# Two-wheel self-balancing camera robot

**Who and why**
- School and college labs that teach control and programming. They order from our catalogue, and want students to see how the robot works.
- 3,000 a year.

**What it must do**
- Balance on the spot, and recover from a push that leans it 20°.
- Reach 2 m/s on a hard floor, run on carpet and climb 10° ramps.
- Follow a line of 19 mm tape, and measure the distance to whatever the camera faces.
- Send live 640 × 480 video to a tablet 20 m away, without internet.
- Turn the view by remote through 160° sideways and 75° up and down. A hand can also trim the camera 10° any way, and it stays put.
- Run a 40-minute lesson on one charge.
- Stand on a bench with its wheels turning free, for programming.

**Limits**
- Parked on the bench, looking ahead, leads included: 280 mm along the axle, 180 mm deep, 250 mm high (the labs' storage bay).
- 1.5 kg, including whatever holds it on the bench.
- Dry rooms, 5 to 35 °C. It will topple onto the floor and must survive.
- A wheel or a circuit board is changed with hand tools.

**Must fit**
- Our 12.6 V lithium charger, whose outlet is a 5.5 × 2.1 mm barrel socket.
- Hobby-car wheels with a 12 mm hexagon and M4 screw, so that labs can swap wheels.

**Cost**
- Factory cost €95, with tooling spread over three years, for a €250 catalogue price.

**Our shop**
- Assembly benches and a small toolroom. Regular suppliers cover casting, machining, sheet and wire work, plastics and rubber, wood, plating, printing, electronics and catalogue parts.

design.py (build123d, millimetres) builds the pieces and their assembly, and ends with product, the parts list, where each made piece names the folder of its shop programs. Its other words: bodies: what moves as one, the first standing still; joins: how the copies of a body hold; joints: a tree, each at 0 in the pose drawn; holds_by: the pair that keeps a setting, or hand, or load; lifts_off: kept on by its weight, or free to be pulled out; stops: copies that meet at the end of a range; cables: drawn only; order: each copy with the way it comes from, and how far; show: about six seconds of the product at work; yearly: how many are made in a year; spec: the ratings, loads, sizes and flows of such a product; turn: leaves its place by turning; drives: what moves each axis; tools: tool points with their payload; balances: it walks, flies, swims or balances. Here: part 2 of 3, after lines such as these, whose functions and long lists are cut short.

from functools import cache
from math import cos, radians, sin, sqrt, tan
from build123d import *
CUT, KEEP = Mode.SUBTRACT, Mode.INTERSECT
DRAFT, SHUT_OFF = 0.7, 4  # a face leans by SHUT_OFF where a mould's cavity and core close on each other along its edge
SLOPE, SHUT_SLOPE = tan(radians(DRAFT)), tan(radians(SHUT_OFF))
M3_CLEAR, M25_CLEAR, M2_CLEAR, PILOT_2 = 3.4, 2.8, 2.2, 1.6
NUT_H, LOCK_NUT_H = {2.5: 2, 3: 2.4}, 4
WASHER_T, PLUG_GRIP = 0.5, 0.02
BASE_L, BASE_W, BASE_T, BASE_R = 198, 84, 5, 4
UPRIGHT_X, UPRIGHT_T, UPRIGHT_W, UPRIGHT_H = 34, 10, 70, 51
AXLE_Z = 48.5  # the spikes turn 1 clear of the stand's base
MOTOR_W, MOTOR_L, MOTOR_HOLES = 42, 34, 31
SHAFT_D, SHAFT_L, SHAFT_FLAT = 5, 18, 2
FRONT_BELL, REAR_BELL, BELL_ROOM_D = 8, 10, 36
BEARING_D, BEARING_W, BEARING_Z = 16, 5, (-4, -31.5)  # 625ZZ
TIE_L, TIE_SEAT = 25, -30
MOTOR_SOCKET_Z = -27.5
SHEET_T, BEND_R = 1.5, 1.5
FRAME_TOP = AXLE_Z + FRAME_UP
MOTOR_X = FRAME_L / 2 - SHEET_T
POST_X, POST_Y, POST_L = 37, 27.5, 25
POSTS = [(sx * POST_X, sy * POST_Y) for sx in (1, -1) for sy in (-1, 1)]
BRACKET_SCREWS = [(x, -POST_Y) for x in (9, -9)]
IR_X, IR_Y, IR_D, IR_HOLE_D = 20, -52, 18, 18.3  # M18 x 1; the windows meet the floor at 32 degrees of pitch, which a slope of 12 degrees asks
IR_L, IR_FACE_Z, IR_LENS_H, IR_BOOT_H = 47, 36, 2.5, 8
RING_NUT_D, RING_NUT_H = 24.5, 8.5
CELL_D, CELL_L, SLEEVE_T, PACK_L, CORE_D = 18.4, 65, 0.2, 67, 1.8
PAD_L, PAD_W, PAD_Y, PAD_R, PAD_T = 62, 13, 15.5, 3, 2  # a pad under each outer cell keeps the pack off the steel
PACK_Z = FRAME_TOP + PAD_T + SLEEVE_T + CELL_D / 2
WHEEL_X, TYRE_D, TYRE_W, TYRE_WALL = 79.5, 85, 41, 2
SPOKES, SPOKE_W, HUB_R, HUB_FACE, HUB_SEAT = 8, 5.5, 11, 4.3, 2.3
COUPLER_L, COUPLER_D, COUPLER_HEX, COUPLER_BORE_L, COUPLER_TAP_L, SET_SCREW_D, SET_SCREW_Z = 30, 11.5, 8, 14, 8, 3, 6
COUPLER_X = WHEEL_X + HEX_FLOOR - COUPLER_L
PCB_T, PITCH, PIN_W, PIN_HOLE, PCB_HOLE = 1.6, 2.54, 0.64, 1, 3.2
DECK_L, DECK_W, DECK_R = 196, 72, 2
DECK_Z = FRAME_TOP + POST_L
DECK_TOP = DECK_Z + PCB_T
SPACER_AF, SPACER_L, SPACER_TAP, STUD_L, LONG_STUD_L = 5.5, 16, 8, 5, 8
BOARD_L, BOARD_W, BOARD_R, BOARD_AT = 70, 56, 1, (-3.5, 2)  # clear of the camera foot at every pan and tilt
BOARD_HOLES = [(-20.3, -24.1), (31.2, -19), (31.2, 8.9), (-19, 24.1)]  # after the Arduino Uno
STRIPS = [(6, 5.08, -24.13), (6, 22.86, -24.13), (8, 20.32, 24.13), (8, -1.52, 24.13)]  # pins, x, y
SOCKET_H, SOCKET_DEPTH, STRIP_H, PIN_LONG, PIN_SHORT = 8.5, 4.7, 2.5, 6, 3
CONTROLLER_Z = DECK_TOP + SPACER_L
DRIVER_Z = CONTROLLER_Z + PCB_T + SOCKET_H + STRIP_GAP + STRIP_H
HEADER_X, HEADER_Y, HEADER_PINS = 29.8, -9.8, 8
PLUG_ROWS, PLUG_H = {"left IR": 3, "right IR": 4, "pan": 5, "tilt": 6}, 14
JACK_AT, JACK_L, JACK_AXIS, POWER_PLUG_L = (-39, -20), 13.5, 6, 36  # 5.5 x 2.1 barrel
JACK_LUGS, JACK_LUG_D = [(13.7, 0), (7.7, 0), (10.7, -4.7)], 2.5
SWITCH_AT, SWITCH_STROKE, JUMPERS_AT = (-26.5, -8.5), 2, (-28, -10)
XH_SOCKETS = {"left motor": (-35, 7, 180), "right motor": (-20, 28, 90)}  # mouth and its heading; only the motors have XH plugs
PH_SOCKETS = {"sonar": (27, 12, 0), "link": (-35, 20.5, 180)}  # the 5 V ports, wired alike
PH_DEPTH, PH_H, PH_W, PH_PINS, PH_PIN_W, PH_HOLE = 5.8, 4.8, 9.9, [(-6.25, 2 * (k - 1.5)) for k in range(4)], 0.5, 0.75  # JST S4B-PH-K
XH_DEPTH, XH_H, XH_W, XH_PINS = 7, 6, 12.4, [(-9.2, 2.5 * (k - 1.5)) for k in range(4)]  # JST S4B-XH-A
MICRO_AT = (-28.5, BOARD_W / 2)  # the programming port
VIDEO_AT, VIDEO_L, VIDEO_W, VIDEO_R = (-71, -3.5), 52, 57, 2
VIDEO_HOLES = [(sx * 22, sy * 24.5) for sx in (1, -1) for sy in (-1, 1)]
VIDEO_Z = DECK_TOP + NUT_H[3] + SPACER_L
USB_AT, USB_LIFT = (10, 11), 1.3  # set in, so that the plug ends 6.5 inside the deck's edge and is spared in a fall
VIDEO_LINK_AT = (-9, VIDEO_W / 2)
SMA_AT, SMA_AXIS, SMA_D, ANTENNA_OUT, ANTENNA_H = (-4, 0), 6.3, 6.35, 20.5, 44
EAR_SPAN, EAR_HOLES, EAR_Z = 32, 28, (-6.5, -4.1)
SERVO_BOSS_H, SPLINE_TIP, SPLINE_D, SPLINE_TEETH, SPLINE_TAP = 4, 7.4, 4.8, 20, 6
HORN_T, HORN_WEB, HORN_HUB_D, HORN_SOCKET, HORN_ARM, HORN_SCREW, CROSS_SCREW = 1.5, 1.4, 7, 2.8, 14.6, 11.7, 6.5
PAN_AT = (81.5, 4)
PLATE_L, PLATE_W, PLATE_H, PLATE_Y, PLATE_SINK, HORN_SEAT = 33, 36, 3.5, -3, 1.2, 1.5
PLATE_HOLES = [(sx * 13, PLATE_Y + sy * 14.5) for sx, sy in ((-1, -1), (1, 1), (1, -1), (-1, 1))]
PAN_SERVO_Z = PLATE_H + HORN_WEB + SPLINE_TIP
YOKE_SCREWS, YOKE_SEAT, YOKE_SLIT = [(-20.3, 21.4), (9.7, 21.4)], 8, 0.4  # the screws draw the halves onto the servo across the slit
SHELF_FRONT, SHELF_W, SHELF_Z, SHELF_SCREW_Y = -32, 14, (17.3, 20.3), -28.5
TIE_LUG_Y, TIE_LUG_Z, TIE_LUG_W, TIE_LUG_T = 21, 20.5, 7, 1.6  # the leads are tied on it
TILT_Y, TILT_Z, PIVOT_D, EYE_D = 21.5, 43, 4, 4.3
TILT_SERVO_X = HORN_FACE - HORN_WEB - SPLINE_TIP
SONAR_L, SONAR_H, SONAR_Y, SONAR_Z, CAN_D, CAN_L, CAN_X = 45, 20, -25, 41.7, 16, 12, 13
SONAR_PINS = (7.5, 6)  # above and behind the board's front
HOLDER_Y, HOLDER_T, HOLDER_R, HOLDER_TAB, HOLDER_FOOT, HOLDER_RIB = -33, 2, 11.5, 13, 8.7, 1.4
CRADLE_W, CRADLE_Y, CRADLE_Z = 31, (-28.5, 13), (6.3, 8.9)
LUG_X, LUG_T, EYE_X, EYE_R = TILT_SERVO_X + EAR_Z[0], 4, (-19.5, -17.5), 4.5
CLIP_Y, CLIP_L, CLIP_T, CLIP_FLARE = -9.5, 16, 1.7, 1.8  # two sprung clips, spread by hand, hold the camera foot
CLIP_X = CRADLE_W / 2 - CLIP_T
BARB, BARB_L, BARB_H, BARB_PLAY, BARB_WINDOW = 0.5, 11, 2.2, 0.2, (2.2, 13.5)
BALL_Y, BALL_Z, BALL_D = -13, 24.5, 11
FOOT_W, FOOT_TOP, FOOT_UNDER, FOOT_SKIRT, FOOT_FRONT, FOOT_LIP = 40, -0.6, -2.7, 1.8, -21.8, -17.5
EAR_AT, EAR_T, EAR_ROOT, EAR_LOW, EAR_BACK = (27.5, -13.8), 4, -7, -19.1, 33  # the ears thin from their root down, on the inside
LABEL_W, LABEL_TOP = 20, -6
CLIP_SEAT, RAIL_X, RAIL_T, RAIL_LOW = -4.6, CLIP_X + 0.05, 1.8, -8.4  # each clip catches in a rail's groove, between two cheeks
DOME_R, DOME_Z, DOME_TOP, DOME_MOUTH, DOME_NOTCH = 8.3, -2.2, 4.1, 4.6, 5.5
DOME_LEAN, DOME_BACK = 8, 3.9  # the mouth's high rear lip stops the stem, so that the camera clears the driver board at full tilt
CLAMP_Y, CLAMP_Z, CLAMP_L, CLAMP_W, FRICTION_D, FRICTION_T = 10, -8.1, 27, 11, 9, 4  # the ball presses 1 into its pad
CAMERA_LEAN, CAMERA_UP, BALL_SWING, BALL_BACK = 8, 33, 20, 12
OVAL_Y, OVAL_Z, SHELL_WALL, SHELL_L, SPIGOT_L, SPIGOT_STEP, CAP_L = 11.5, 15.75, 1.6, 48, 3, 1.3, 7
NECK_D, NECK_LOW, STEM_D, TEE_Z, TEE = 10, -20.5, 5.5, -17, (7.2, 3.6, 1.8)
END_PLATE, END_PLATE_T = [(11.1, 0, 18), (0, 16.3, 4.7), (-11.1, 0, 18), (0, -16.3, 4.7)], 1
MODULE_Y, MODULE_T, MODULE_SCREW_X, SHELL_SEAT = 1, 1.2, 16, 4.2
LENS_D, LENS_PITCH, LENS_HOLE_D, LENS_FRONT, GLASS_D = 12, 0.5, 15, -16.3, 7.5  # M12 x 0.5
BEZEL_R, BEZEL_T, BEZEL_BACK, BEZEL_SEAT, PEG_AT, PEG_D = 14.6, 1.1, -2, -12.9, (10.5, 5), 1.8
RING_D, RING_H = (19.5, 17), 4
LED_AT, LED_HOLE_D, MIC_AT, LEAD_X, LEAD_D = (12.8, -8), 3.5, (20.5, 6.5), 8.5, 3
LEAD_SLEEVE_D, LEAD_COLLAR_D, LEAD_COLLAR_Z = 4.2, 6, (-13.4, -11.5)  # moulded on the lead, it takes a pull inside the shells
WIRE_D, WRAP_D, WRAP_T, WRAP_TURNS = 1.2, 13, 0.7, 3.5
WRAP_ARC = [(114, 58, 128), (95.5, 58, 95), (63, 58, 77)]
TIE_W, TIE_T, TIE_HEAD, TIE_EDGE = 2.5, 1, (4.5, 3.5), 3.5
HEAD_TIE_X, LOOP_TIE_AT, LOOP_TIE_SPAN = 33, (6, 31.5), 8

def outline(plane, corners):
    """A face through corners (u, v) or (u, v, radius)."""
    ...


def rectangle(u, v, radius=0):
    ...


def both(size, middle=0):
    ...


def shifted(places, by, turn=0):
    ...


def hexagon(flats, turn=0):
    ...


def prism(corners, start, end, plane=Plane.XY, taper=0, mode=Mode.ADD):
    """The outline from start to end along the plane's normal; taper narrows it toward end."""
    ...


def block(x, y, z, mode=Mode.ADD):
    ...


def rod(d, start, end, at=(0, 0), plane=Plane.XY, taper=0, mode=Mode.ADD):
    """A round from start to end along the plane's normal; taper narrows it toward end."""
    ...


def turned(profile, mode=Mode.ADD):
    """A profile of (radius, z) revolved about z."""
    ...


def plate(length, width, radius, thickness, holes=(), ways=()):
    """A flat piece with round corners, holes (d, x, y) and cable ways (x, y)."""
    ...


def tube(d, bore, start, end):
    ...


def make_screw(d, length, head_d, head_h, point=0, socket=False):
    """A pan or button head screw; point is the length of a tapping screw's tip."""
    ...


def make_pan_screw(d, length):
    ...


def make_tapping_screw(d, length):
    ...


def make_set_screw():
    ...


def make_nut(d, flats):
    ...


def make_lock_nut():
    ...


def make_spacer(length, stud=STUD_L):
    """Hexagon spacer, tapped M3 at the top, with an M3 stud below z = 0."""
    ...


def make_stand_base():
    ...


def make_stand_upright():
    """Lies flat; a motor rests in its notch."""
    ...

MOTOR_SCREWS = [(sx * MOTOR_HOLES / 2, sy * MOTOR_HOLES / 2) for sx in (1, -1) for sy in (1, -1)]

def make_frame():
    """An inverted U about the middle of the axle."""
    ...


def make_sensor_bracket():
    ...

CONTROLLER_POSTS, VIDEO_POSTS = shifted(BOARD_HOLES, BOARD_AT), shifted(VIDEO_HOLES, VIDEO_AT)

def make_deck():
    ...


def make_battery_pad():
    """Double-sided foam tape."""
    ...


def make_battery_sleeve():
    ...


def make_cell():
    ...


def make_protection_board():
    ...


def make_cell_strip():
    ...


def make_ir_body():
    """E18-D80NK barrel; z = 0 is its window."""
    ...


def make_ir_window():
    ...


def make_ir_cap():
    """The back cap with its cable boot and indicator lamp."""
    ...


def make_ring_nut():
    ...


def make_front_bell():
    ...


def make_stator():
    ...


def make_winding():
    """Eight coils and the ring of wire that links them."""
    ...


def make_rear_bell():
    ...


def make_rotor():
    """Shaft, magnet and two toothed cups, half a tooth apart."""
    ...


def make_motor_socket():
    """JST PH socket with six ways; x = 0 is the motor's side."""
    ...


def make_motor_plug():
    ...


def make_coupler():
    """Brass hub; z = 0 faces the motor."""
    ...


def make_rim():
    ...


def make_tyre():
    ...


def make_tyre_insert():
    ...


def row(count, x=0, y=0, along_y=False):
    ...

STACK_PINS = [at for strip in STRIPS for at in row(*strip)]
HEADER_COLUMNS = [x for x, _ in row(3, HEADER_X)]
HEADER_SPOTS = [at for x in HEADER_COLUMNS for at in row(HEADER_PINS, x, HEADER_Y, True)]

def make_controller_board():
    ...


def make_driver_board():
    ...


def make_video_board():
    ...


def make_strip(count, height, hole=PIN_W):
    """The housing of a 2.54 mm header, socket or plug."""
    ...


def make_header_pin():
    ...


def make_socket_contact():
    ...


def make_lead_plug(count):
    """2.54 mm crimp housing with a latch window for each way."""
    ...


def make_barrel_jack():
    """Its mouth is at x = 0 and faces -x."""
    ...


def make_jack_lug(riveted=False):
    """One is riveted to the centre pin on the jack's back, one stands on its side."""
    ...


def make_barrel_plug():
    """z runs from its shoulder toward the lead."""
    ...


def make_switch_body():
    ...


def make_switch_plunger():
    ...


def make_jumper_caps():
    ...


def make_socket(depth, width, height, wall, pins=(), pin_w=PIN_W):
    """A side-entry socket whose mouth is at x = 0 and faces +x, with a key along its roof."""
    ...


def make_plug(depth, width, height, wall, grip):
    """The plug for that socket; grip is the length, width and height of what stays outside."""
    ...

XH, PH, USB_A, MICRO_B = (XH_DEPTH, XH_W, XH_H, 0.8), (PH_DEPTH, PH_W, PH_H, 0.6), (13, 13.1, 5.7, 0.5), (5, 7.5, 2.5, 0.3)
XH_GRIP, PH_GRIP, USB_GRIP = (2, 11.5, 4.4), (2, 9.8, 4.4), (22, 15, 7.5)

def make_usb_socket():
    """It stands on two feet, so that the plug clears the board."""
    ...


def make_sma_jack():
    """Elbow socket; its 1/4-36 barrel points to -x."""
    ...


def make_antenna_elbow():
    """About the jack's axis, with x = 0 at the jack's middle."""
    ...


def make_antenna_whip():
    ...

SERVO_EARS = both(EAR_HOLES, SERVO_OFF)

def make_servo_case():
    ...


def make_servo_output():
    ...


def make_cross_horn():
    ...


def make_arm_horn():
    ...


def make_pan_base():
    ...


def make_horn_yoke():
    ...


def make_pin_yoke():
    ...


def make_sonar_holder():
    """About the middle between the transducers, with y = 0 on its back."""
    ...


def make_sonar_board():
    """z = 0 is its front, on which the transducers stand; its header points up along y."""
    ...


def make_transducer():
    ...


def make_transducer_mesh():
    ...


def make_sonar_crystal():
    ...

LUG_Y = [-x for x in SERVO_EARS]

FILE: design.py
@cache
def barb_window(side):
    """The room under a clip's barb, open through the plate."""
    (width, length), wall, heights = BARB_WINDOW, CLIP_X + 0.3, (CRADLE_Z[0] - 1, BALL_Z + CLIP_SEAT - BARB_H)
    with BuildPart() as part:
        prism(rectangle(both(2 * width, side * wall), both(length, CLIP_Y)), *heights, taper=SHUT_OFF)
        prism(rectangle(both(2 * wall), CRADLE_Y), *heights, taper=DRAFT, mode=KEEP)
    return part.part


def make_cradle():
    (low, high), top, tip = CRADLE_Z, BALL_Z + CLIP_SEAT, RAIL_X - BARB
    barb = [(CLIP_X + 0.6, top - BARB_H), (tip, top - BARB_H), (tip, top - BARB_H + 0.4), (RAIL_X + 0.2, top), (CLIP_X + 0.6, top)]
    with BuildPart() as part:
        prism(rectangle(both(CRADLE_W), CRADLE_Y, 4), low, high)
        block((EYE_X[0], 0), (-EYE_R - 2.5, EYE_R + 0.5), CRADLE_Z)
        for s in (1, -1):
            blade = both(CLIP_T, s * (CLIP_X + CLIP_T / 2))
            prism(rectangle(blade, both(CLIP_L, CLIP_Y)), high, top, taper=DRAFT)
            with BuildPart(mode=Mode.ADD):
                prism([(CLIP_Y - CLIP_L / 2 - CLIP_FLARE, high), (CLIP_Y + CLIP_L / 2 + CLIP_FLARE, high), (CLIP_Y, high + CLIP_L / 2 + CLIP_FLARE)], *blade, Plane.YZ)
                prism(rectangle(blade, both(2 * CLIP_L, CLIP_Y)), high, top, taper=DRAFT, mode=KEEP)
            prism([(s * x, z) for x, z in barb], *both(BARB_L, -CLIP_Y), Plane.XZ)
            add(barb_window(s), mode=CUT)
        for y, s in zip(LUG_Y, (1, -1)):
            with BuildPart(mode=Mode.ADD):
                prism([(y - s * 2.5, low), (y - s * 2.35, -2.8, 2), (y + s * 2.3, -2.8, 2), (y + s * 4.2, low)], LUG_X - LUG_T, LUG_X, Plane.YZ)
                prism(rectangle((LUG_X - LUG_T, LUG_X + 0.04), both(20, y)), low, -3, taper=DRAFT, mode=KEEP)
            rod(PILOT_2, LUG_X - LUG_T, LUG_X + 1, (y, 0), Plane.YZ, mode=CUT)
        with BuildPart(mode=Mode.ADD):
            prism([(-EYE_R - 2.5, low), (-EYE_R + 0.6, -EYE_R, 4), (EYE_R, -EYE_R, 4), (EYE_R + 0.5, low)], *EYE_X, Plane.YZ)
            prism(rectangle(EYE_X, both(30)), low, -EYE_R, taper=DRAFT, mode=KEEP)
        rod(EYE_D, *EYE_X, plane=Plane.YZ, mode=CUT)
    return part.part


FOOT_SIDE = [(FOOT_FRONT, FOOT_LIP), (FOOT_FRONT + 0.4, FOOT_TOP, 5.5), (13, FOOT_TOP, 50), (EAR_BACK - 0.4, -7.4, 7), (EAR_BACK, EAR_LOW, 5),
             (22.5, EAR_LOW, 5), (21.8, -8, 3), (11, -4.4, 30), (FOOT_FRONT + 2.8, -4.4, 3), (FOOT_FRONT + 2, FOOT_LIP)]
GROOVE_X, GROOVE_Y, GROOVE_Z = RAIL_X - BARB - 0.15, both(BARB_L + 0.6, CLIP_Y - BALL_Y), (CLIP_SEAT - BARB_H - BARB_PLAY, CLIP_SEAT)


@cache
def foot_room():
    """The hollow under the camera foot, with the ball's socket."""
    low, r = EAR_LOW - 1, BALL_D / 2 + 0.05
    between_ears = FOOT_W - 2 * EAR_T + 2 * (EAR_ROOT - low) * SHUT_SLOPE
    with BuildPart() as part:
        prism(rectangle(both(FOOT_W - 2 * FOOT_SKIRT + 0.2), (FOOT_FRONT - 1, 20)), low, 0, taper=DRAFT)
        prism(rectangle(both(between_ears), (0, EAR_BACK + 1.5)), low, 0, taper=SHUT_OFF)
        prism([(FOOT_FRONT + 2.4, low), (FOOT_FRONT + 2.8, FOOT_UNDER, 3.5), (12.6, FOOT_UNDER, 48), (EAR_BACK + 2, -10.4), (EAR_BACK + 2, low)], *both(FOOT_W), Plane.YZ, mode=KEEP)
        rod(2 * r + 0.2, FOOT_UNDER - 1, 0, taper=1.6)
        Sphere(r)
    return part.part


@cache
def label_room():
    """The label's recess in the foot's front, open at the lip."""
    heights = FOOT_LIP - 1, LABEL_TOP
    with BuildPart() as part:
        prism(rectangle(both(LABEL_W + 1), both(12, FOOT_FRONT)), *heights, taper=SHUT_OFF)  # its ends lean
        prism(rectangle(both(FOOT_W), (FOOT_FRONT - 10, FOOT_FRONT + 0.65)), *heights, taper=DRAFT, mode=KEEP)
    return part.part


def make_camera_foot():
    middle, rise = CLIP_Y - BALL_Y, 10 * tan(radians(DOME_LEAN))
    with BuildPart() as part:
        prism(FOOT_SIDE, *both(FOOT_W + 1), Plane.YZ)
        prism(rectangle(both(FOOT_W + 0.3), (FOOT_FRONT - 2, EAR_BACK + 2)), EAR_LOW, 0, taper=DRAFT, mode=KEEP)
        with BuildPart(mode=Mode.ADD):
            with Locations((0, 0, DOME_Z)):
                Sphere(DOME_R)
            prism([(-10, FOOT_TOP - 0.5), (10, FOOT_TOP - 0.5), (10, DOME_TOP + rise), (-10, DOME_TOP - rise)], *both(20), Plane.YZ, mode=KEEP)
        add(foot_room(), mode=CUT)
        with BuildSketch():
            Circle(DOME_MOUTH)
            with Locations((0, DOME_BACK)):
                Rectangle(2 * DOME_MOUTH, DOME_MOUTH, align=(Align.CENTER, Align.MIN), mode=CUT)
            with Locations((0, STEM_D / 2 + 0.2 - DOME_NOTCH)):
                Circle(STEM_D / 2 + 0.2)
        extrude(amount=DOME_R, mode=CUT)
        for s in (1, -1):
            across = lambda inner, outer: sorted((s * inner, s * outer))
            prism(rectangle(across(RAIL_X - RAIL_T, CRADLE_W / 2), both(CLIP_L + 2 * RAIL_T, middle)), FOOT_UNDER + 0.5, RAIL_LOW, taper=DRAFT)
            prism(rectangle(across(RAIL_X, CRADLE_W / 2 + 1), both(CLIP_L, middle)), RAIL_LOW, CLIP_SEAT, taper=DRAFT, mode=CUT)
            block(across(GROOVE_X, RAIL_X + 0.1), GROOVE_Y, GROOVE_Z, CUT)
            rod(4.6, FOOT_UNDER + 0.5, CLAMP_Z, (0, s * CLAMP_Y), taper=1)
            rod(PILOT_2, CLAMP_Z, CLAMP_Z + 5, (0, s * CLAMP_Y), mode=CUT)
            prism(shifted(hexagon(5.6, 30), EAR_AT), s * (FOOT_W / 2 - 2), s * (FOOT_W / 2 + 1), Plane.YZ, mode=CUT)
        rod(PCB_HOLE, *both(FOOT_W), EAR_AT, Plane.YZ, mode=CUT)
        add(label_room(), mode=CUT)
    return part.part


def make_ball_clamp():
    return plate(CLAMP_W, CLAMP_L, 3, SHEET_T, [(M2_CLEAR, 0, s * CLAMP_Y) for s in (1, -1)])


def make_friction_pad():
    return tube(FRICTION_D, 0, 0, FRICTION_T)


# ---------------------------------------------------------------- camera

STEM_TOP = CAMERA_UP + TEE_Z
STEM_CORE = [(0, -BALL_D / 2), (2.05, -BALL_D / 2), (1.3, 4), (1.1, STEM_TOP + TEE[2]), (0, STEM_TOP + TEE[2])]


def make_ball_stem():
    with BuildPart() as part:
        Sphere(BALL_D / 2)
        rod(STEM_D, 0, STEM_TOP)
        block(both(TEE[0]), both(TEE[1]), (STEM_TOP, STEM_TOP + TEE[2]))
        turned(STEM_CORE, CUT)
    return part.part


@cache
def oval_bar(inset, length):
    """The camera's oval section, set in by inset, along x; both ends have draft away from y = 0."""
    run = 20 * SLOPE
    with BuildPart() as part:
        with BuildSketch(Plane.YZ):
            Ellipse(OVAL_Y - inset, OVAL_Z - inset)
        extrude(amount=length, both=True)
        prism([(length / 2, 0), (length / 2 - run, 20), (run - length / 2, 20), (-length / 2, 0), (run - length / 2, -20), (length / 2 - run, -20)], -20, 20, mode=KEEP)
    return part.part


@cache
def camera_room():
    """The inside of both shells, open at the ends, with the ways of the stem and the lead."""
    with BuildPart() as part:
        add(oval_bar(SHELL_WALL, SHELL_L - 3))
        add(oval_bar(SPIGOT_STEP + 1.2, 2 * SHELL_L))
        rod(STEM_D + 0.2, NECK_LOW - 1, TEE_Z)
        block(both(TEE[0] + 0.2), both(TEE[1] + 0.2), (TEE_Z, TEE_Z + TEE[2] + 0.2))
        rod(LEAD_SLEEVE_D + 0.1, -OVAL_Z - 1, 0, (LEAD_X, 0))
    return part.part


@cache
def camera_shell(side):
    """The half of the body on that side of y = 0. The front one carries the end caps; the rear one lifts off from between them."""
    with BuildPart() as part:
        add(oval_bar(0, SHELL_L if side < 0 else SHELL_L - 0.3))
        if side < 0:
            add(oval_bar(SPIGOT_STEP, SHELL_L + 2 * SPIGOT_L))
        turned([(0, NECK_LOW - 0.15), (NECK_D / 2, NECK_LOW, 0.6), (NECK_D / 2, -13), (0, -13)])
        add(camera_room(), mode=CUT)
        split(bisect_by=Plane.XZ, keep=Keep.TOP if side < 0 else Keep.BOTTOM)
    return part.part


def make_front_shell():
    with BuildPart() as part:
        add(camera_shell(-1))
        for s in (1, -1):
            rod(4.4, OVAL_Y - 1.1, -MODULE_Y, (s * MODULE_SCREW_X, 0), Plane.XZ, DRAFT)
            rod(PILOT_2, -MODULE_Y, 7.5, (s * MODULE_SCREW_X, 0), Plane.XZ, DRAFT, CUT)
        for d, at in [(LENS_HOLE_D, (0, 0)), (LED_HOLE_D, LED_AT), (1.2, MIC_AT), *[(PEG_D + 0.1, (s * PEG_AT[0], PEG_AT[1])) for s in (1, -1)]]:
            rod(d, OVAL_Y + 1, 5, at, Plane.XZ, -DRAFT if d > 2 else 0, CUT)
    return part.part


def make_rear_shell():
    with BuildPart() as part:
        add(camera_shell(1))
        for s in (1, -1):
            at = (s * MODULE_SCREW_X, 0)
            rod(7, 1.1 - OVAL_Y, -MODULE_Y - MODULE_T, at, Plane.XZ, DRAFT)
            rod(4.4, -OVAL_Y, -SHELL_SEAT, at, Plane.XZ, DRAFT, CUT)
            rod(M2_CLEAR, -SHELL_SEAT, 0, at, Plane.XZ, mode=CUT)
    return part.part


def make_end_cap():
    """z runs outward from the seam; x is the camera's depth."""
    with BuildPart() as part:
        for z, inset in ((0, 0), (2, 0.06), (4, 0.2), (5.5, 0.65), (6.5, 1.45), (CAP_L, 2.4)):
            with BuildSketch(Plane.XY.offset(z)):
                Ellipse(OVAL_Y - inset, OVAL_Z - inset)
        loft()
        for z, inset in ((0, SPIGOT_STEP - 0.1), (SPIGOT_L + 0.1, SPIGOT_STEP - 0.04), (CAP_L - END_PLATE_T - 1.4, 2.4)):
            with BuildSketch(Plane.XY.offset(z)):
                Ellipse(OVAL_Y - inset, OVAL_Z - inset)
        loft(ruled=True, mode=CUT)
        with BuildSketch(Plane.XY.offset(CAP_L)):
            add(outline(Plane.XY, END_PLATE))
            offset(amount=0.1)
        extrude(amount=-END_PLATE_T, mode=CUT)
    return part.part


def make_end_plate():
    with BuildPart() as part:
        prism(END_PLATE, 0, END_PLATE_T)
    return part.part


def make_bezel():
    front = -BEZEL_SEAT + 1
    with BuildPart() as shield:
        rod(2 * BEZEL_R, -BEZEL_BACK, front, (0, 0.3), Plane.XZ, DRAFT)
        prism(rectangle(both(20), (0, OVAL_Z + 3)), -BEZEL_BACK, front, Plane.XZ, DRAFT)
        rod(8.2, -BEZEL_BACK, front, LED_AT, Plane.XZ, DRAFT)
    with BuildPart() as part:
        add(oval_bar(-BEZEL_T, SHELL_L))
        add(shield.part, mode=KEEP)
        rod(RING_D[0] + 3, 7, -BEZEL_SEAT, plane=Plane.XZ, taper=12)
        add(oval_bar(0, SHELL_L), mode=CUT)
        for s in (1, -1):
            rod(PEG_D, OVAL_Y - 0.1, OVAL_Y - 2.6, (s * PEG_AT[0], PEG_AT[1]), Plane.XZ)
        rod(LENS_HOLE_D, 5, front, plane=Plane.XZ, taper=DRAFT, mode=CUT)
        rod(LED_HOLE_D, 5, front, LED_AT, Plane.XZ, mode=CUT)
    return part.part


def make_focus_ring():
    """z runs forward from its back."""
    r = LENS_D / 2 + 0.05
    with BuildPart() as part:
        turned([(r + 0.5, 0), (RING_D[0] / 2, 0), (RING_D[0] / 2 - 0.05, 0.8), (RING_D[1] / 2, RING_H), (r + 0.3, RING_H), (r, RING_H - 0.7), (r, 0.5)])
    return part.part


def make_camera_board():
    """The camera module lies along z, which runs forward from the body's middle."""
    with BuildPart() as part:
        add(plate(40, 22, 2, MODULE_T, [(M2_CLEAR, s * MODULE_SCREW_X, 0) for s in (1, -1)]).moved(Pos(0, 0, -MODULE_Y - MODULE_T)))
        block(both(6), both(6), (-MODULE_Y, 1 - MODULE_Y))  # image sensor
        block(both(7), both(7), (-MODULE_Y - MODULE_T - 1, -MODULE_Y - MODULE_T))  # USB bridge
    return part.part


def make_lens_holder():
    with BuildPart() as part:
        block(both(15), both(15), (-MODULE_Y, 3))
        rod(14.4, 3, 11)
        rod(LENS_D, -MODULE_Y, 11, mode=CUT)
    return part.part


def make_lens_barrel():
    with BuildPart() as part:
        turned([(3, 4), (LENS_D / 2, 4), (LENS_D / 2, -LENS_FRONT), (GLASS_D / 2, -LENS_FRONT - 0.4), (GLASS_D / 2, 13), (3, 13)])
    return part.part


def make_lens_glass():
    with BuildPart() as part:
        turned([(0, 13), (GLASS_D / 2, 13), (GLASS_D / 2, 14.8), (1.5, 15.6, 6), (0, 15.6)])
    return part.part


def make_camera_lamp():
    with BuildPart() as part:
        turned([(0, -MODULE_Y), (1.5, -MODULE_Y), (1.5, 11.9, 1.3), (0, 11.9)])
    return part.part


def make_lead_collar():
    with BuildPart() as part:
        rod(LEAD_COLLAR_D, *LEAD_COLLAR_Z)
        rod(LEAD_SLEEVE_D, LEAD_COLLAR_Z[0], -OVAL_Z)
        rod(LEAD_D, LEAD_COLLAR_Z[1], -OVAL_Z, mode=CUT)
    return part.part


def make_spiral_wrap():
    """A band wound round the head's leads."""
    spine, steps = Edge.make_three_point_arc(*WRAP_ARC), round(WRAP_TURNS * 12)
    width = 0.94 / (WRAP_TURNS + 1)

    def point(along, angle, radius):
        up = spine.tangent_at(along).cross(Vector(0, 1, 0))
        return spine.position_at(along) + (up * cos(angle) - Vector(0, 1, 0) * sin(angle)) * radius

    sections = []
    for k in range(steps + 1):
        along, angle, r = (1 - width) * k / steps, radians(30 * k), WRAP_D / 2
        sections.append(Wire.make_polygon([point(along, angle, r), point(along + width, angle, r), point(along + width, angle, r - WRAP_T), point(along, angle, r - WRAP_T)]))
    with BuildPart() as part:
        add(Solid.make_loft(sections))
    return part.part


def make_tie(inside, head_at):
    """A cable tie drawn tight round that outline; its head lies on the straight whose middle is head_at, toward +x."""
    with BuildPart() as part:
        with BuildSketch():
            room = outline(Plane.XY, inside)
            add(room)
            offset(amount=TIE_T)
            add(room, mode=CUT)
        extrude(amount=TIE_W / 2, both=True)
        prism(rectangle((head_at, head_at + TIE_HEAD[1]), both(TIE_HEAD[0]), 0.5), *both(TIE_HEAD[0]))
    return part.part


def make_edge_tie(depth):
    """Through a hole and round the edge at x = 0, with a bundle that deep beyond the edge."""
    inner, half = 0.9 - TIE_EDGE, 2 * WIRE_D + 0.2
    return make_tie([(inner, -PCB_T / 2), (0, -half), (depth, -half, 0.5), (depth, half, 0.5), (0, half), (inner, PCB_T / 2)], depth)


def make_loop_tie():
    """Through two holes, over two ribbons that lie at x < 0; its head is under the deck."""
    half, top = LOOP_TIE_SPAN / 2 - 0.9, -2 * WIRE_D - 0.3
    return make_tie([(top, -half, 0.5), (PCB_T, -half), (PCB_T, half), (top, half, 0.5)], PCB_T)


# ---------------------------------------------------------------- places

def frame_at(origin, x_dir, z_dir):
    return Plane(origin, x_dir, z_dir).location


def on_axle(x):
    """The left and the right place at that distance from the middle, with z outward."""
    return [frame_at((s * x, 0, AXLE_Z), (0, -s, 0), (s, 0, 0)) for s in (1, -1)]


FLIP = Rot(180, 0, 0)
MOTORS, COUPLERS, WHEELS = on_axle(MOTOR_X), on_axle(COUPLER_X), on_axle(WHEEL_X)
MOTOR_SOCKETS = [m * Pos(MOTOR_W / 2, 0, MOTOR_SOCKET_Z) for m in MOTORS]
PACK = Pos(0, 0, PACK_Z)
SENSORS = [Pos(s * IR_X, IR_Y, IR_FACE_Z) for s in (1, -1)]
ON_CONTROLLER, ON_DRIVER, ON_VIDEO = Pos(*BOARD_AT, CONTROLLER_Z + PCB_T), Pos(*BOARD_AT, DRIVER_Z + PCB_T), Pos(*VIDEO_AT, VIDEO_Z + PCB_T)
UNDER_DRIVER = Pos(*BOARD_AT, DRIVER_Z)
XH_PLACES = {name: ON_DRIVER * Pos(x, y) * Rot(0, 0, heading) for name, (x, y, heading) in XH_SOCKETS.items()}
PH_PLACES = {**{name: ON_DRIVER * Pos(x, y) * Rot(0, 0, heading) for name, (x, y, heading) in PH_SOCKETS.items()}, "video": ON_VIDEO * Pos(VIDEO_LINK_AT) * Rot(0, 0, 90)}
USB_PLACE, ANTENNA = ON_VIDEO * Pos(USB_AT) * Rot(0, 0, 90), ON_VIDEO * Pos(*SMA_AT, SMA_AXIS)
LEAD_PLUGS = {name: ON_DRIVER * Pos(*row(HEADER_PINS, HEADER_X, HEADER_Y, True)[k], STRIP_H) for name, k in PLUG_ROWS.items()}
POWER_PLUG = ON_DRIVER * frame_at((*JACK_AT, JACK_AXIS), (0, 1, 0), (-1, 0, 0))
PAN = Pos(*PAN_AT, DECK_TOP)
TILT = PAN * Pos(0, TILT_Y, TILT_Z)
BALL = TILT * Pos(0, BALL_Y, BALL_Z)
STEM = BALL * Rot(-CAMERA_LEAN, 0, 0)
CAMERA = STEM * Pos(0, 0, CAMERA_UP)
OPTIC = CAMERA * Rot(90, 0, 0)
CAPS = [CAMERA * frame_at((s * SHELL_L / 2, 0, 0), (0, 1, 0), (s, 0, 0)) for s in (1, -1)]
SERVOS = [PAN * frame_at((0, 0, PAN_SERVO_Z), (0, -1, 0), (0, 0, -1)), TILT * frame_at((TILT_SERVO_X, 0, 0), (0, -1, 0), (1, 0, 0))]
HORNS = [SERVOS[0] * Pos(0, 0, SPLINE_TIP) * Rot(0, 0, 90), SERVOS[1] * Pos(0, 0, SPLINE_TIP)]
SONAR = PAN * Pos(0, SONAR_Y, SONAR_Z) * Rot(90, 0, 0)
SONAR_PLUG = PAN * Pos(0, SONAR_Y + SONAR_PINS[1], SONAR_Z + SONAR_PINS[0])
CANS = [SONAR * Pos(s * CAN_X, 0) for s in (1, -1)]
HEAD_TIE = frame_at((HEAD_TIE_X, DECK_W / 2, DECK_Z + PCB_T / 2), (0, 1, 0), (1, 0, 0))
YOKE_TIE = PAN * frame_at(((YOKE_SLIT + TIE_LUG_T) / 2, TIE_LUG_Y, TIE_LUG_Z + TIE_LUG_W / 2), (0, 0, 1), (0, 1, 0))
LOOP_TIE = frame_at((*LOOP_TIE_AT, DECK_TOP), (0, 0, -1), (0, 1, 0))

if __name__ == "__main__":
    upright, cell, strip, ring_nut = make_stand_upright(), make_cell(), make_cell_strip(), make_ring_nut()
    ir_body, ir_window, ir_cap = make_ir_body(), make_ir_window(), make_ir_cap()
    front_bell, stator, winding, rear_bell, rotor = make_front_bell(), make_stator(), make_winding(), make_rear_bell(), make_rotor()
    outer_ring, inner_ring, wave_washer = tube(BEARING_D, 8.6, 0, BEARING_W), tube(8.5, SHAFT_D, 0, BEARING_W), tube(BEARING_D - 0.4, 11, -0.5, 0)
    motor_socket, motor_plug, tie_screw = make_motor_socket(), make_motor_plug(), make_pan_screw(3, TIE_L)
    coupler, rim, tyre, insert, set_screw, wheel_screw = make_coupler(), make_rim(), make_tyre(), make_tyre_insert(), make_set_screw(), make_pan_screw(4, 8)
    screw_3x6, screw_3x8, board_screw = make_pan_screw(3, 6), make_pan_screw(3, 8), make_screw(3, 8, 5.7, 1.65, socket=True)
    pad, nut, lock_nut, small_nut = make_battery_pad(), make_nut(3, 5.5), make_lock_nut(), make_nut(2.5, 5)
    washer, wheel_washer, small_screw = tube(7, 3.2, 0, WASHER_T), tube(9, 4.3, 0, WASHER_T), make_pan_screw(2.5, 8)
    post, spacer, video_spacer, pin, contact = make_spacer(POST_L), make_spacer(SPACER_L), make_spacer(SPACER_L, LONG_STUD_L), make_header_pin(), make_socket_contact()
    socket_6, socket_8 = make_strip(6, SOCKET_H, 1.2), make_strip(8, SOCKET_H, 1.2)
    strip_6, strip_8, lead_plug = make_strip(6, STRIP_H), make_strip(8, STRIP_H), make_lead_plug(3)
    xh_socket, xh_plug, ph_socket, ph_plug = make_socket(*XH, XH_PINS), make_plug(*XH, XH_GRIP), make_socket(*PH, PH_PINS, PH_PIN_W), make_plug(*PH, PH_GRIP)
    servo_case, servo_output, spline_screw = make_servo_case(), make_servo_output(), make_pan_screw(2, 6)
    clamp_screw, servo_screw, shell_screw, yoke_screw = [make_tapping_screw(2, length) for length in (6, 6.5, 8, 14)]
    cross_screw = make_tapping_screw(1.6, 5)
    transducer, mesh, end_cap, end_plate = make_transducer(), make_transducer_mesh(), make_end_cap(), make_end_plate()
    assembly = Compound(children=[
        Location((0, 0, AXLE_Z)) * make_frame(),  # Frame-1
        Location((0, 0, FRAME_TOP)) * make_sensor_bracket(),  # Sensor bracket-1
        *[Pos(*at, FRAME_TOP + SHEET_T) * board_screw for at in BRACKET_SCREWS],  # Bracket screw
        *[Pos(*at, FRAME_TOP - SHEET_T) * FLIP * lock_nut for at in BRACKET_SCREWS],  # Bracket nut
        *[Pos(*at, DECK_Z) * FLIP * Rot(0, 0, 30) * post for at in POSTS],  # Long spacer
        *[Pos(*at, FRAME_TOP - SHEET_T) * FLIP * screw_3x8 for at in POSTS],  # Spacer screw
        *[m * front_bell for m in MOTORS],  # Motor front bell
        *[m * stator for m in MOTORS],  # Motor stator
        *[m * winding for m in MOTORS],  # Motor winding
        *[m * rear_bell for m in MOTORS],  # Motor rear bell
        *[m * rotor for m in MOTORS],  # Motor rotor
        *[m * Pos(0, 0, z) * outer_ring for m in MOTORS for z in BEARING_Z],  # Motor bearing outer ring
        *[m * Pos(0, 0, z) * inner_ring for m in MOTORS for z in BEARING_Z],  # Motor bearing inner ring
        *[m * Pos(0, 0, BEARING_Z[1]) * wave_washer for m in MOTORS],  # Motor wave washer
        *[m * Pos(*at, TIE_SEAT) * FLIP * tie_screw for m in MOTORS for at in MOTOR_SCREWS],  # Motor tie screw
        *[at * motor_socket for at in MOTOR_SOCKETS],  # Motor socket
        *[at * motor_plug for at in MOTOR_SOCKETS],  # Motor plug
        *[m * Pos(*at, SHEET_T) * washer for m in MOTORS for at in MOTOR_SCREWS],  # Motor washer
        *[m * Pos(*at, SHEET_T + WASHER_T) * screw_3x6 for m in MOTORS for at in MOTOR_SCREWS],  # Motor screw
        *[at * coupler for at in COUPLERS],  # Coupler
        *[at * Pos(s * (r + SET_SCREW_D), 0, SET_SCREW_Z) * Rot(0, 90 * s, 0) * set_screw for at in COUPLERS for s, r in ((1, SHAFT_FLAT), (-1, SHAFT_D / 2))],  # Set screw
        *[at * rim for at in WHEELS],  # Rim
        *[at * tyre for at in WHEELS],  # Tyre
        *[at * insert for at in WHEELS],  # Tyre insert

        *[at * Pos(0, 0, HUB_SEAT) * wheel_washer for at in WHEELS],  # Wheel washer
        *[at * Pos(0, 0, HUB_SEAT + WASHER_T) * wheel_screw for at in WHEELS],  # Wheel screw
        *[Pos(0, s * PAD_Y, FRAME_TOP) * pad for s in (-1, 1)],  # Battery pad
        PACK * make_battery_sleeve(),  # Battery sleeve-1
        *[PACK * Pos(-CELL_L / 2, s * CELL_D) * Rot(0, 90, 0) * cell for s in (-1, 1)],  # Outer cell
        PACK * Pos(CELL_L / 2, 0) * Rot(0, -90, 0) * cell,  # Middle cell-1
        *[PACK * Rot(0, 0, turn) * Pos(0, -CELL_D / 2) * strip for turn in (0, 180)],  # Battery strip
        PACK * Pos(0, CELL_D / 2) * make_protection_board(),  # Battery protection board-1
        *[at * ir_body for at in SENSORS],  # IR sensor
        *[at * ir_window for at in SENSORS],  # IR window
        *[at * ir_cap for at in SENSORS],  # IR cap
        *[Pos(s * IR_X, IR_Y) * at * ring_nut for at in (Pos(0, 0, FRAME_TOP + SHEET_T), Pos(0, 0, FRAME_TOP) * FLIP) for s in (1, -1)],  # Ring nut
        Location((0, 0, DECK_Z)) * make_deck(),  # Deck-1
        *[Pos(*at, DECK_TOP) * nut for at in POSTS],  # Deck nut
        *[Pos(*at, DECK_TOP) * spacer for at in CONTROLLER_POSTS],  # Board spacer
        *[Pos(*at, DECK_TOP + NUT_H[3]) * video_spacer for at in VIDEO_POSTS],  # Video spacer
        *[Pos(*at, DECK_TOP) * nut for at in VIDEO_POSTS],  # Packing nut
        *[Pos(*at, DECK_Z) * FLIP * nut for at in CONTROLLER_POSTS + VIDEO_POSTS],  # Spacer nut
        Location((*BOARD_AT, CONTROLLER_Z)) * make_controller_board(),  # Controller board-1
        *[ON_CONTROLLER * Pos(x, y) * socket_6 for _, x, y in STRIPS[:2]],  # Short socket strip
        *[ON_CONTROLLER * Pos(x, y) * socket_8 for _, x, y in STRIPS[2:]],  # Long socket strip
        *[ON_CONTROLLER * Pos(at) * contact for at in STACK_PINS],  # Socket contact
        ON_CONTROLLER * Pos(JUMPERS_AT) * make_jumper_caps(),  # Serial jumpers-1
        ON_CONTROLLER * Pos(MICRO_AT) * Rot(0, 0, 90) * make_socket(*MICRO_B),  # Micro USB socket-1
        *[ON_CONTROLLER * Pos(at) * board_screw for at in BOARD_HOLES],  # Board screw
        Location((*BOARD_AT, DRIVER_Z)) * make_driver_board(),  # Driver board-1
        *[UNDER_DRIVER * Pos(x, y) * FLIP * strip_6 for _, x, y in STRIPS[:2]],  # Short pin strip
        *[UNDER_DRIVER * Pos(x, y) * FLIP * strip_8 for _, x, y in STRIPS[2:]],  # Long pin strip
        *[UNDER_DRIVER * Pos(at) * FLIP * pin for at in STACK_PINS],  # Stacking pin
        ON_DRIVER * Pos(HEADER_COLUMNS[0], HEADER_Y) * Rot(0, 0, 90) * strip_8,  # Signal header-1
        ON_DRIVER * Pos(HEADER_COLUMNS[1], HEADER_Y) * Rot(0, 0, 90) * strip_8,  # Supply header-1
        ON_DRIVER * Pos(HEADER_COLUMNS[2], HEADER_Y) * Rot(0, 0, 90) * strip_8,  # Ground header-1
        *[ON_DRIVER * Pos(at) * pin for at in HEADER_SPOTS],  # Header pin
        *[at * lead_plug for at in LEAD_PLUGS.values()],  # Lead plug
        ON_DRIVER * Pos(JACK_AT) * make_barrel_jack(),  # Barrel jack-1
        ON_DRIVER * Pos(JACK_AT) * Pos(JACK_LUGS[0]) * make_jack_lug(riveted=True),  # Jack pin lug-1
        ON_DRIVER * Pos(JACK_AT) * Pos(JACK_LUGS[2]) * Rot(0, 0, 90) * make_jack_lug(),  # Jack lug-1
        POWER_PLUG * make_barrel_plug(),  # Barrel plug-1
        ON_DRIVER * Pos(SWITCH_AT) * make_switch_body(),  # Power switch-1
        ON_DRIVER * Pos(SWITCH_AT) * make_switch_plunger(),  # Power button-1
        *[at * xh_socket for at in XH_PLACES.values()],  # XH socket
        *[at * xh_plug for at in XH_PLACES.values()],  # XH plug
        Location((*VIDEO_AT, VIDEO_Z)) * make_video_board(),  # Video board-1
        *[ON_VIDEO * Pos(at) * board_screw for at in VIDEO_HOLES],  # Board screw
        *[at * ph_socket for at in PH_PLACES.values()],  # PH socket
        *[at * ph_plug for at in PH_PLACES.values()],  # PH plug
        USB_PLACE * make_usb_socket(),  # USB socket-1
        USB_PLACE * Pos(0, 0, USB_LIFT) * make_plug(*USB_A, USB_GRIP),  # USB plug-1
        ON_VIDEO * Pos(SMA_AT) * make_sma_jack(),  # Antenna socket-1
        ANTENNA * make_antenna_elbow(),  # Antenna elbow-1
        ANTENNA * Pos(-ANTENNA_OUT, 0) * make_antenna_whip(),  # Antenna whip-1
        PAN * make_pan_base(),  # Pan base-1
        *[PAN * Pos(*at, PLATE_H - PLATE_SINK) * small_screw for at in PLATE_HOLES[:2]],  # Head screw
        *[PAN * Pos(*at, -PCB_T) * FLIP * small_nut for at in PLATE_HOLES[:2]],  # Head nut
        *[at * servo_case for at in SERVOS],  # Servo case
        *[at * servo_output for at in SERVOS],  # Servo output
        HORNS[0] * make_cross_horn(),  # Cross horn-1
        HORNS[1] * make_arm_horn(),  # Arm horn-1
        *[at * Pos(0, 0, HORN_WEB) * spline_screw for at in HORNS],  # Spline screw
        *[PAN * Pos(0, s * CROSS_SCREW, HORN_SEAT) * FLIP * cross_screw for s in (1, -1)],  # Cross horn screw
        HORNS[1] * Pos(HORN_SCREW, 0, HORN_WEB) * make_tapping_screw(1.4, 4.5),  # Arm horn screw-1
        PAN * make_horn_yoke(),  # Horn yoke-1
        PAN * make_pin_yoke(),  # Pin yoke-1
        *[PAN * Pos(-YOKE_SEAT, *at) * Rot(0, -90, 0) * yoke_screw for at in YOKE_SCREWS],  # Yoke screw
        PAN * Pos(0, HOLDER_Y, SONAR_Z) * make_sonar_holder(),  # Sonar holder-1
        PAN * Pos(0, SHELF_SCREW_Y, SHELF_Z[1] + HOLDER_T) * small_screw,  # Head screw-3
        PAN * Pos(0, SHELF_SCREW_Y, SHELF_Z[0]) * FLIP * small_nut,  # Head nut-3
        SONAR * make_sonar_board(),  # Sonar board-1
        *[at * transducer for at in CANS],  # Sonar transducer
        *[at * mesh for at in CANS],  # Sonar mesh
        SONAR * make_sonar_crystal(),  # Sonar crystal-1
        SONAR_PLUG * make_lead_plug(4),  # Sonar plug-1
        TILT * make_cradle(),  # Cradle-1
        *[SERVOS[1] * Pos(x, 0, EAR_Z[1]) * servo_screw for x in SERVO_EARS],  # Servo screw
        BALL * make_camera_foot(),  # Camera foot-1
        BALL * Pos(0, 0, CLAMP_Z - SHEET_T) * make_ball_clamp(),  # Ball clamp-1
        BALL * Pos(0, 0, CLAMP_Z) * make_friction_pad(),  # Friction pad-1
        *[BALL * Pos(0, s * CLAMP_Y, CLAMP_Z - SHEET_T) * FLIP * clamp_screw for s in (1, -1)],  # Clamp screw
        STEM * make_ball_stem(),  # Ball stem-1
        CAMERA * make_front_shell(),  # Front shell-1
        CAMERA * make_rear_shell(),  # Rear shell-1
        *[OPTIC * Pos(s * MODULE_SCREW_X, 0, -SHELL_SEAT) * FLIP * shell_screw for s in (1, -1)],  # Shell screw
        *[at * end_cap for at in CAPS],  # End cap
        *[at * Pos(0, 0, CAP_L - END_PLATE_T) * end_plate for at in CAPS],  # End plate
        CAMERA * make_bezel(),  # Bezel-1
        OPTIC * Pos(0, 0, 0.5 - BEZEL_SEAT) * make_focus_ring(),  # Focus ring-1
        OPTIC * make_camera_board(),  # Camera board-1
        OPTIC * make_lens_holder(),  # Lens holder-1
        OPTIC * make_lens_barrel(),  # Lens barrel-1
        OPTIC * make_lens_glass(),  # Lens glass-1
        OPTIC * Pos(LED_AT) * make_camera_lamp(),  # Camera lamp-1
        CAMERA * Pos(LEAD_X, 0) * make_lead_collar(),  # Lead collar-1
        Location() * make_spiral_wrap(),  # Spiral wrap-1
        HEAD_TIE * make_edge_tie(3 * WIRE_D + LEAD_D + 0.5),  # Head lead tie-1
        YOKE_TIE * make_edge_tie(2 * WIRE_D + 0.3),  # Yoke tie-1
        LOOP_TIE * make_loop_tie(),  # Motor lead tie-1
        Location() * make_stand_base(),  # Stand base-1
        *[frame_at((s * UPRIGHT_X - UPRIGHT_T / 2, 0, BASE_T), (0, 1, 0), (1, 0, 0)) * upright for s in (1, -1)],  # Stand upright
    ])


# ---------------------------------------------------------------- product

def copies(name, *numbers):
    return [f"{name}-{n}" for n in numbers]


def span(name, first, last):
    return copies(name, *range(first, last + 1))


def spot(place, x=0, y=0, z=0):
    return [round(v, 2) for v in (place * Pos(x, y, z)).position]


def made(name, material, finish, **words):
    return {name: {"folder": name.lower().replace(" ", "_"), "material": material, "finish": finish, **words}}


def unit(bought, parts):
    """The parts of one bought unit: name: (material, finish, grams, threads...)."""
    return {name: {"bought": bought, "material": material, "finish": finish, "grams": grams, **({"threads": threads} if threads else {})}
            for name, (material, finish, grams, *threads) in parts.items()}


def thread(d, pitch, start, end, at=(0, 0), male=False):
    return {"male": male, "d": d, "pitch": pitch, "from": [*at, start], "to": [*at, end]}


def sma_thread(z, male):
    return {"male": male, "d": SMA_D, "pitch": 0.706, "from": [-6.5, 0, z], "to": [-11.5, 0, z]}


def spacer_of(length, grams, stud=STUD_L):
    return "PA6", "white plastic", grams, thread(3, 0.5, 0, -stud, male=True), thread(3, 0.5, length, length - SPACER_TAP)


BLACK, MATT, WHITE, STEEL, ALLOY = "black plastic", "#2c2c30 plastic", "white plastic", "steel C45", "aluminium A380"
TIES = {"Head lead tie": "Deck-1", "Yoke tie": "Horn yoke-1", "Motor lead tie": "Deck-1"}
PIECES = {
    **made("Frame", "stainless steel 304", "stainless steel"),
    **made("Sensor bracket", "stainless steel 304", "stainless steel"),
    **made("Deck", "FR4", BLACK),
    **made("Battery pad", "foam", "black rubber"),
    **made("Coupler", "brass C360", "brass"),
    **made("Rim", "ABS", "#1247d6 paint"),
    **made("Tyre", "rubber NR", "black rubber"),
    **made("Tyre insert", "foam", "grey rubber"),
    **made("Controller board", "FR4", BLACK),
    **made("Driver board", "FR4", BLACK),
    **made("Video board", "FR4", BLACK),
    **made("Pan base", "ABS", BLACK),
    **made("Horn yoke", "ABS", MATT),
    **made("Pin yoke", "ABS", MATT),
    **made("Cradle", "ABS", MATT),
    **made("Sonar holder", "PC", "clear"),
    **made("Camera foot", "ABS", MATT),
    **made("Ball clamp", "stainless steel 304", "stainless steel"),
    **made("Friction pad", "rubber NBR", "black rubber"),
    **made("Ball stem", "zinc", "black chrome"),
    **made("Front shell", "ABS", MATT),
    **made("Rear shell", "ABS", MATT),
    **made("End cap", "ABS", MATT),
    **made("End plate", "ABS", WHITE),
    **made("Bezel", "ABS", "chrome"),
    **made("Focus ring", "ABS", "chrome"),
    **made("Stand base", "acrylic", "clear"),
    **made("Stand upright", "acrylic", "clear"),
    **unit("NEMA 17 hybrid stepper motor 42 x 42 x 34, 12 V 1.3 A 6.6 W, 0.32 N m, 1.8 degrees", {
        "Motor front bell": (ALLOY, "#303032 paint", 24, *[thread(3, 0.5, 0, -FRONT_BELL, at) for at in MOTOR_SCREWS]),
        "Motor stator": ("electrical steel M400-50A", "black paint", 96),
        "Motor winding": ("copper", "copper", 19),
        "Motor rear bell": (ALLOY, "#303032 paint", 27),
        "Motor rotor": (STEEL, "steel", 56),
        "Motor bearing outer ring": ("bearing steel 100Cr6", "steel", 3.5),
        "Motor bearing inner ring": ("bearing steel 100Cr6", "steel", 1.4),
        "Motor wave washer": ("spring steel", "steel", 0.3),
        "Motor tie screw": ("bolt steel 23MnB4", "zinc steel", 1.5, thread(3, 0.5, 0, -TIE_L, male=True)),
        "Motor socket": ("PA6", WHITE, 0.5)}),
    **unit("lithium-ion battery pack 3S 18650, 11.1 V 2200 mAh, with 8 A protection board and thermistor", {
        "Battery sleeve": ("PVC", "#1668d8 plastic", 4), "Outer cell": ("steel DC01", "green plastic", 45), "Middle cell": ("steel DC01", "green plastic", 45),
        "Battery strip": ("nickel silver", "steel", 0.3), "Battery protection board": ("FR4", "green plastic", 3)}),
    **unit("infrared proximity sensor E18-D80NK, 5 V 25 mA", {
        "IR sensor": ("ABS", "#f2c010 plastic", 14, thread(IR_D, 1, IR_LENS_H, IR_L - 1, male=True)),
        "IR window": ("PC", "#1a1020 plastic", 0.7), "IR cap": ("ABS", "#2a1518 plastic", 1)}),
    **unit("plastic ring nut M18 x 1", {"Ring nut": ("PA6", BLACK, 1.6, thread(IR_D, 1, 0, RING_NUT_H))}),
    **unit("nylon hexagon spacer M3 x 25, male and female", {"Long spacer": spacer_of(POST_L, 0.8)}),
    **unit("nylon hexagon spacer M3 x 16, male and female", {"Board spacer": spacer_of(SPACER_L, 0.5)}),
    **unit("nylon hexagon spacer M3 x 16, male and female, long stud", {"Video spacer": spacer_of(SPACER_L, 0.5, LONG_STUD_L)}),
    **unit("micro servo 9 g, 5 V 0.6 A, 0.16 N m, with potentiometer", {
        "Servo case": ("ABS", BLACK, 8.6), "Servo output": ("acetal (POM)", WHITE, 0.4, thread(2, 0.4, SPLINE_TIP, SPLINE_TIP - SPLINE_TAP))}),
    **unit("servo cross horn, 20 teeth", {"Cross horn": ("PA6", WHITE, 0.4)}),
    **unit("servo arm horn, 20 teeth", {"Arm horn": ("PA6", WHITE, 0.3)}),
    **unit("ultrasonic rangefinder module HC-SR04, 5 V 15 mA", {
        "Sonar board": ("FR4", "#1e5fa8 plastic", 4), "Sonar transducer": ("aluminium 6061-T6", "aluminium", 2),
        "Sonar mesh": ("stainless steel 304", "#3a3a3c paint", 0.1), "Sonar crystal": ("steel DC01", "steel", 0.5)}),
    **unit("USB camera module 640 x 480 with M12 lens, 5 V 0.12 A", {
        "Camera board": ("FR4", "green plastic", 3), "Lens holder": ("PC", BLACK, 1, thread(LENS_D, LENS_PITCH, 11, 0)),
        "Lens barrel": ("PC", "#48484c plastic", 1.5, thread(LENS_D, LENS_PITCH, 4, 12, male=True)),
        "Lens glass": ("glass", "#08080c plastic", 0.5), "Camera lamp": ("acrylic", "#c8c8c8 plastic", 0.1), "Lead collar": ("PVC", BLACK, 0.08)}),
    **unit("socket strip 2.54 mm, 3 A", {
        "Short socket strip": ("PBT-GF30", BLACK, 0.4), "Long socket strip": ("PBT-GF30", BLACK, 0.5), "Socket contact": ("phosphor bronze", "steel", 0.05)}),
    **unit("stacking pin header 2.54 mm, 3 A", {
        "Short pin strip": ("PBT-GF30", BLACK, 0.1), "Long pin strip": ("PBT-GF30", BLACK, 0.15), "Stacking pin": ("brass C260", "brass", 0.04)}),
    **unit("servo pin header 3 x 8, 2.54 mm, 3 A", {
        "Signal header": ("PBT-GF30", "yellow plastic", 0.15), "Supply header": ("PBT-GF30", "red plastic", 0.15),
        "Ground header": ("PBT-GF30", BLACK, 0.15), "Header pin": ("brass C260", "brass", 0.04)}),
    **unit("latching push switch 8.5 x 8.5, 30 V 0.1 A", {"Power switch": ("PA6", "#e8e6e0 plastic", 0.7), "Power button": ("acetal (POM)", "#5aa8f0 plastic", 0.1)}),
    **unit("stub antenna 2.4 GHz 2 dBi, SMA elbow", {"Antenna elbow": ("brass C360", "brass", 4, sma_thread(0, False)), "Antenna whip": ("TPU", MATT, 2)}),
    **unit("SMA elbow socket", {"Antenna socket": ("brass C360", "brass", 4, sma_thread(SMA_AXIS, True))}),
    **unit("pin header 2 x 2 with two jumper caps", {"Serial jumpers": ("PBT-GF30", "#d8c050 plastic", 0.4)}),
    **unit("crimp plug JST PH, 6 ways, 2 A", {"Motor plug": ("PA6", WHITE, 0.4)}),
    **unit("socket JST XH, 4 ways, 3 A", {"XH socket": ("PA6", WHITE, 0.5)}),
    **unit("crimp plug JST XH, 4 ways, 3 A", {"XH plug": ("PA6", WHITE, 0.4)}),
    **unit("socket JST PH, 4 ways, 2 A", {"PH socket": ("PA6", WHITE, 0.3)}),
    **unit("crimp plug JST PH, 4 ways, 2 A", {"PH plug": ("PA6", WHITE, 0.25)}),
    **unit("crimp plug 2.54 mm, 3 ways, 3 A", {"Lead plug": ("PA6", BLACK, 0.4)}),
    **unit("crimp plug 2.54 mm, 4 ways, 3 A", {"Sonar plug": ("PA6", BLACK, 0.5)}),
    **unit("barrel socket 5.5 x 2.1, 5 A", {"Barrel jack": ("PBT-GF30", BLACK, 1.3), "Jack pin lug": ("brass C260", "steel", 0.09), "Jack lug": ("brass C260", "steel", 0.07)}),
    **unit("moulded barrel plug 5.5 x 2.1, 5 A", {"Barrel plug": ("PVC", BLACK, 4)}),
    **unit("micro USB socket", {"Micro USB socket": ("stainless steel 304", "steel", 0.2)}),
    **unit("USB A socket", {"USB socket": ("steel DC01", "steel", 1.5)}),
    **unit("moulded USB A plug", {"USB plug": ("PVC", BLACK, 5)}),
    "Spiral wrap": {"bought": "spiral cable wrap 12 mm", "material": "LDPE", "finish": BLACK, "grams": 1.4, "flexible": True},
    **{name: {"bought": "nylon cable tie 2.5 x 100", "material": "PA6", "finish": BLACK, "grams": 0.15, "flexible": True} for name in TIES},
    **{name: {"bought": standard, **({} if name == "Set screw" else {"finish": "zinc steel"})} for standard, names in {
        "ISO10511 M3": ["Bracket nut"], "ISO7045 M3x6": ["Motor screw"], "ISO7045 M3x8": ["Spacer screw"], "ISO7380 M3x8": ["Board screw", "Bracket screw"],
        "ISO7045 M4x8": ["Wheel screw"], "ISO7045 M2.5x8": ["Head screw"], "ISO7045 M2x6": ["Spline screw"], "ISO4026 M3x3": ["Set screw"],
        "DIN137 M3": ["Motor washer"], "DIN137 M4": ["Wheel washer"], "ISO4032 M3": ["Deck nut", "Packing nut", "Spacer nut"], "ISO4032 M2.5": ["Head nut"],
        "TAPPING 1.4x4.5": ["Arm horn screw"], "TAPPING 1.6x5": ["Cross horn screw"], "TAPPING 2x6": ["Clamp screw"],
        "TAPPING 2x6.5": ["Servo screw"], "TAPPING 2x8": ["Shell screw"], "TAPPING 2x14": ["Yoke screw"]}.items() for name in names},
}


def motor_turning(n):
    return [f"Motor rotor-{n}", *span("Motor bearing inner ring", 2 * n - 1, 2 * n)]


def motor_parts(n):
    return [*[f"Motor {part}-{n}" for part in ("front bell", "stator", "winding", "rear bell", "wave washer", "socket")],
            *span("Motor bearing outer ring", 2 * n - 1, 2 * n), *span("Motor tie screw", 4 * n - 3, 4 * n), *motor_turning(n)]


def wheel_body(n):
    return [*motor_turning(n), *span("Set screw", 2 * n - 1, 2 * n), *[f"{part}-{n}" for part in ("Coupler", "Rim", "Tyre", "Tyre insert", "Wheel washer", "Wheel screw")]]


SONAR_PARTS = ["Sonar board-1", *span("Sonar transducer", 1, 2), *span("Sonar mesh", 1, 2), "Sonar crystal-1"]
LENS_PARTS = ["Lens barrel-1", "Lens glass-1"]
MODULE_PARTS = ["Camera board-1", "Lens holder-1", "Camera lamp-1", "Lead collar-1"]
BATTERY_PARTS = ["Battery sleeve-1", *span("Outer cell", 1, 2), "Middle cell-1", *span("Battery strip", 1, 2), "Battery protection board-1"]
STRIP_PINS = [(1, 6), (7, 12), (13, 20), (21, 28)]
STRIP_NAMES = [("Short", 1), ("Short", 2), ("Long", 1), ("Long", 2)]
HEADER_PARTS = ["Signal header-1", "Supply header-1", "Ground header-1", *span("Header pin", 1, len(HEADER_SPOTS))]

BODIES = {
    "stand": ["Stand base-1", *span("Stand upright", 1, 2)],
    "left wheel": wheel_body(1),
    "right wheel": wheel_body(2),
    "yoke": ["Servo case-1", "Horn yoke-1", "Pin yoke-1", *span("Yoke screw", 1, 2), "Servo output-2", "Arm horn-1", "Arm horn screw-1", "Spline screw-2",
             "Sonar holder-1", "Head screw-3", "Head nut-3", *SONAR_PARTS, "Sonar plug-1", "Yoke tie-1"],
    "cradle": ["Cradle-1", "Servo case-2", *span("Servo screw", 1, 2), "Camera foot-1", "Ball clamp-1", "Friction pad-1", *span("Clamp screw", 1, 2)],
    "camera": ["Ball stem-1", "Front shell-1", "Rear shell-1", *span("Shell screw", 1, 2), *span("End cap", 1, 2), *span("End plate", 1, 2), "Bezel-1", *MODULE_PARTS],
    "lens": [*LENS_PARTS, "Focus ring-1"],
    "button": ["Power button-1"],
}
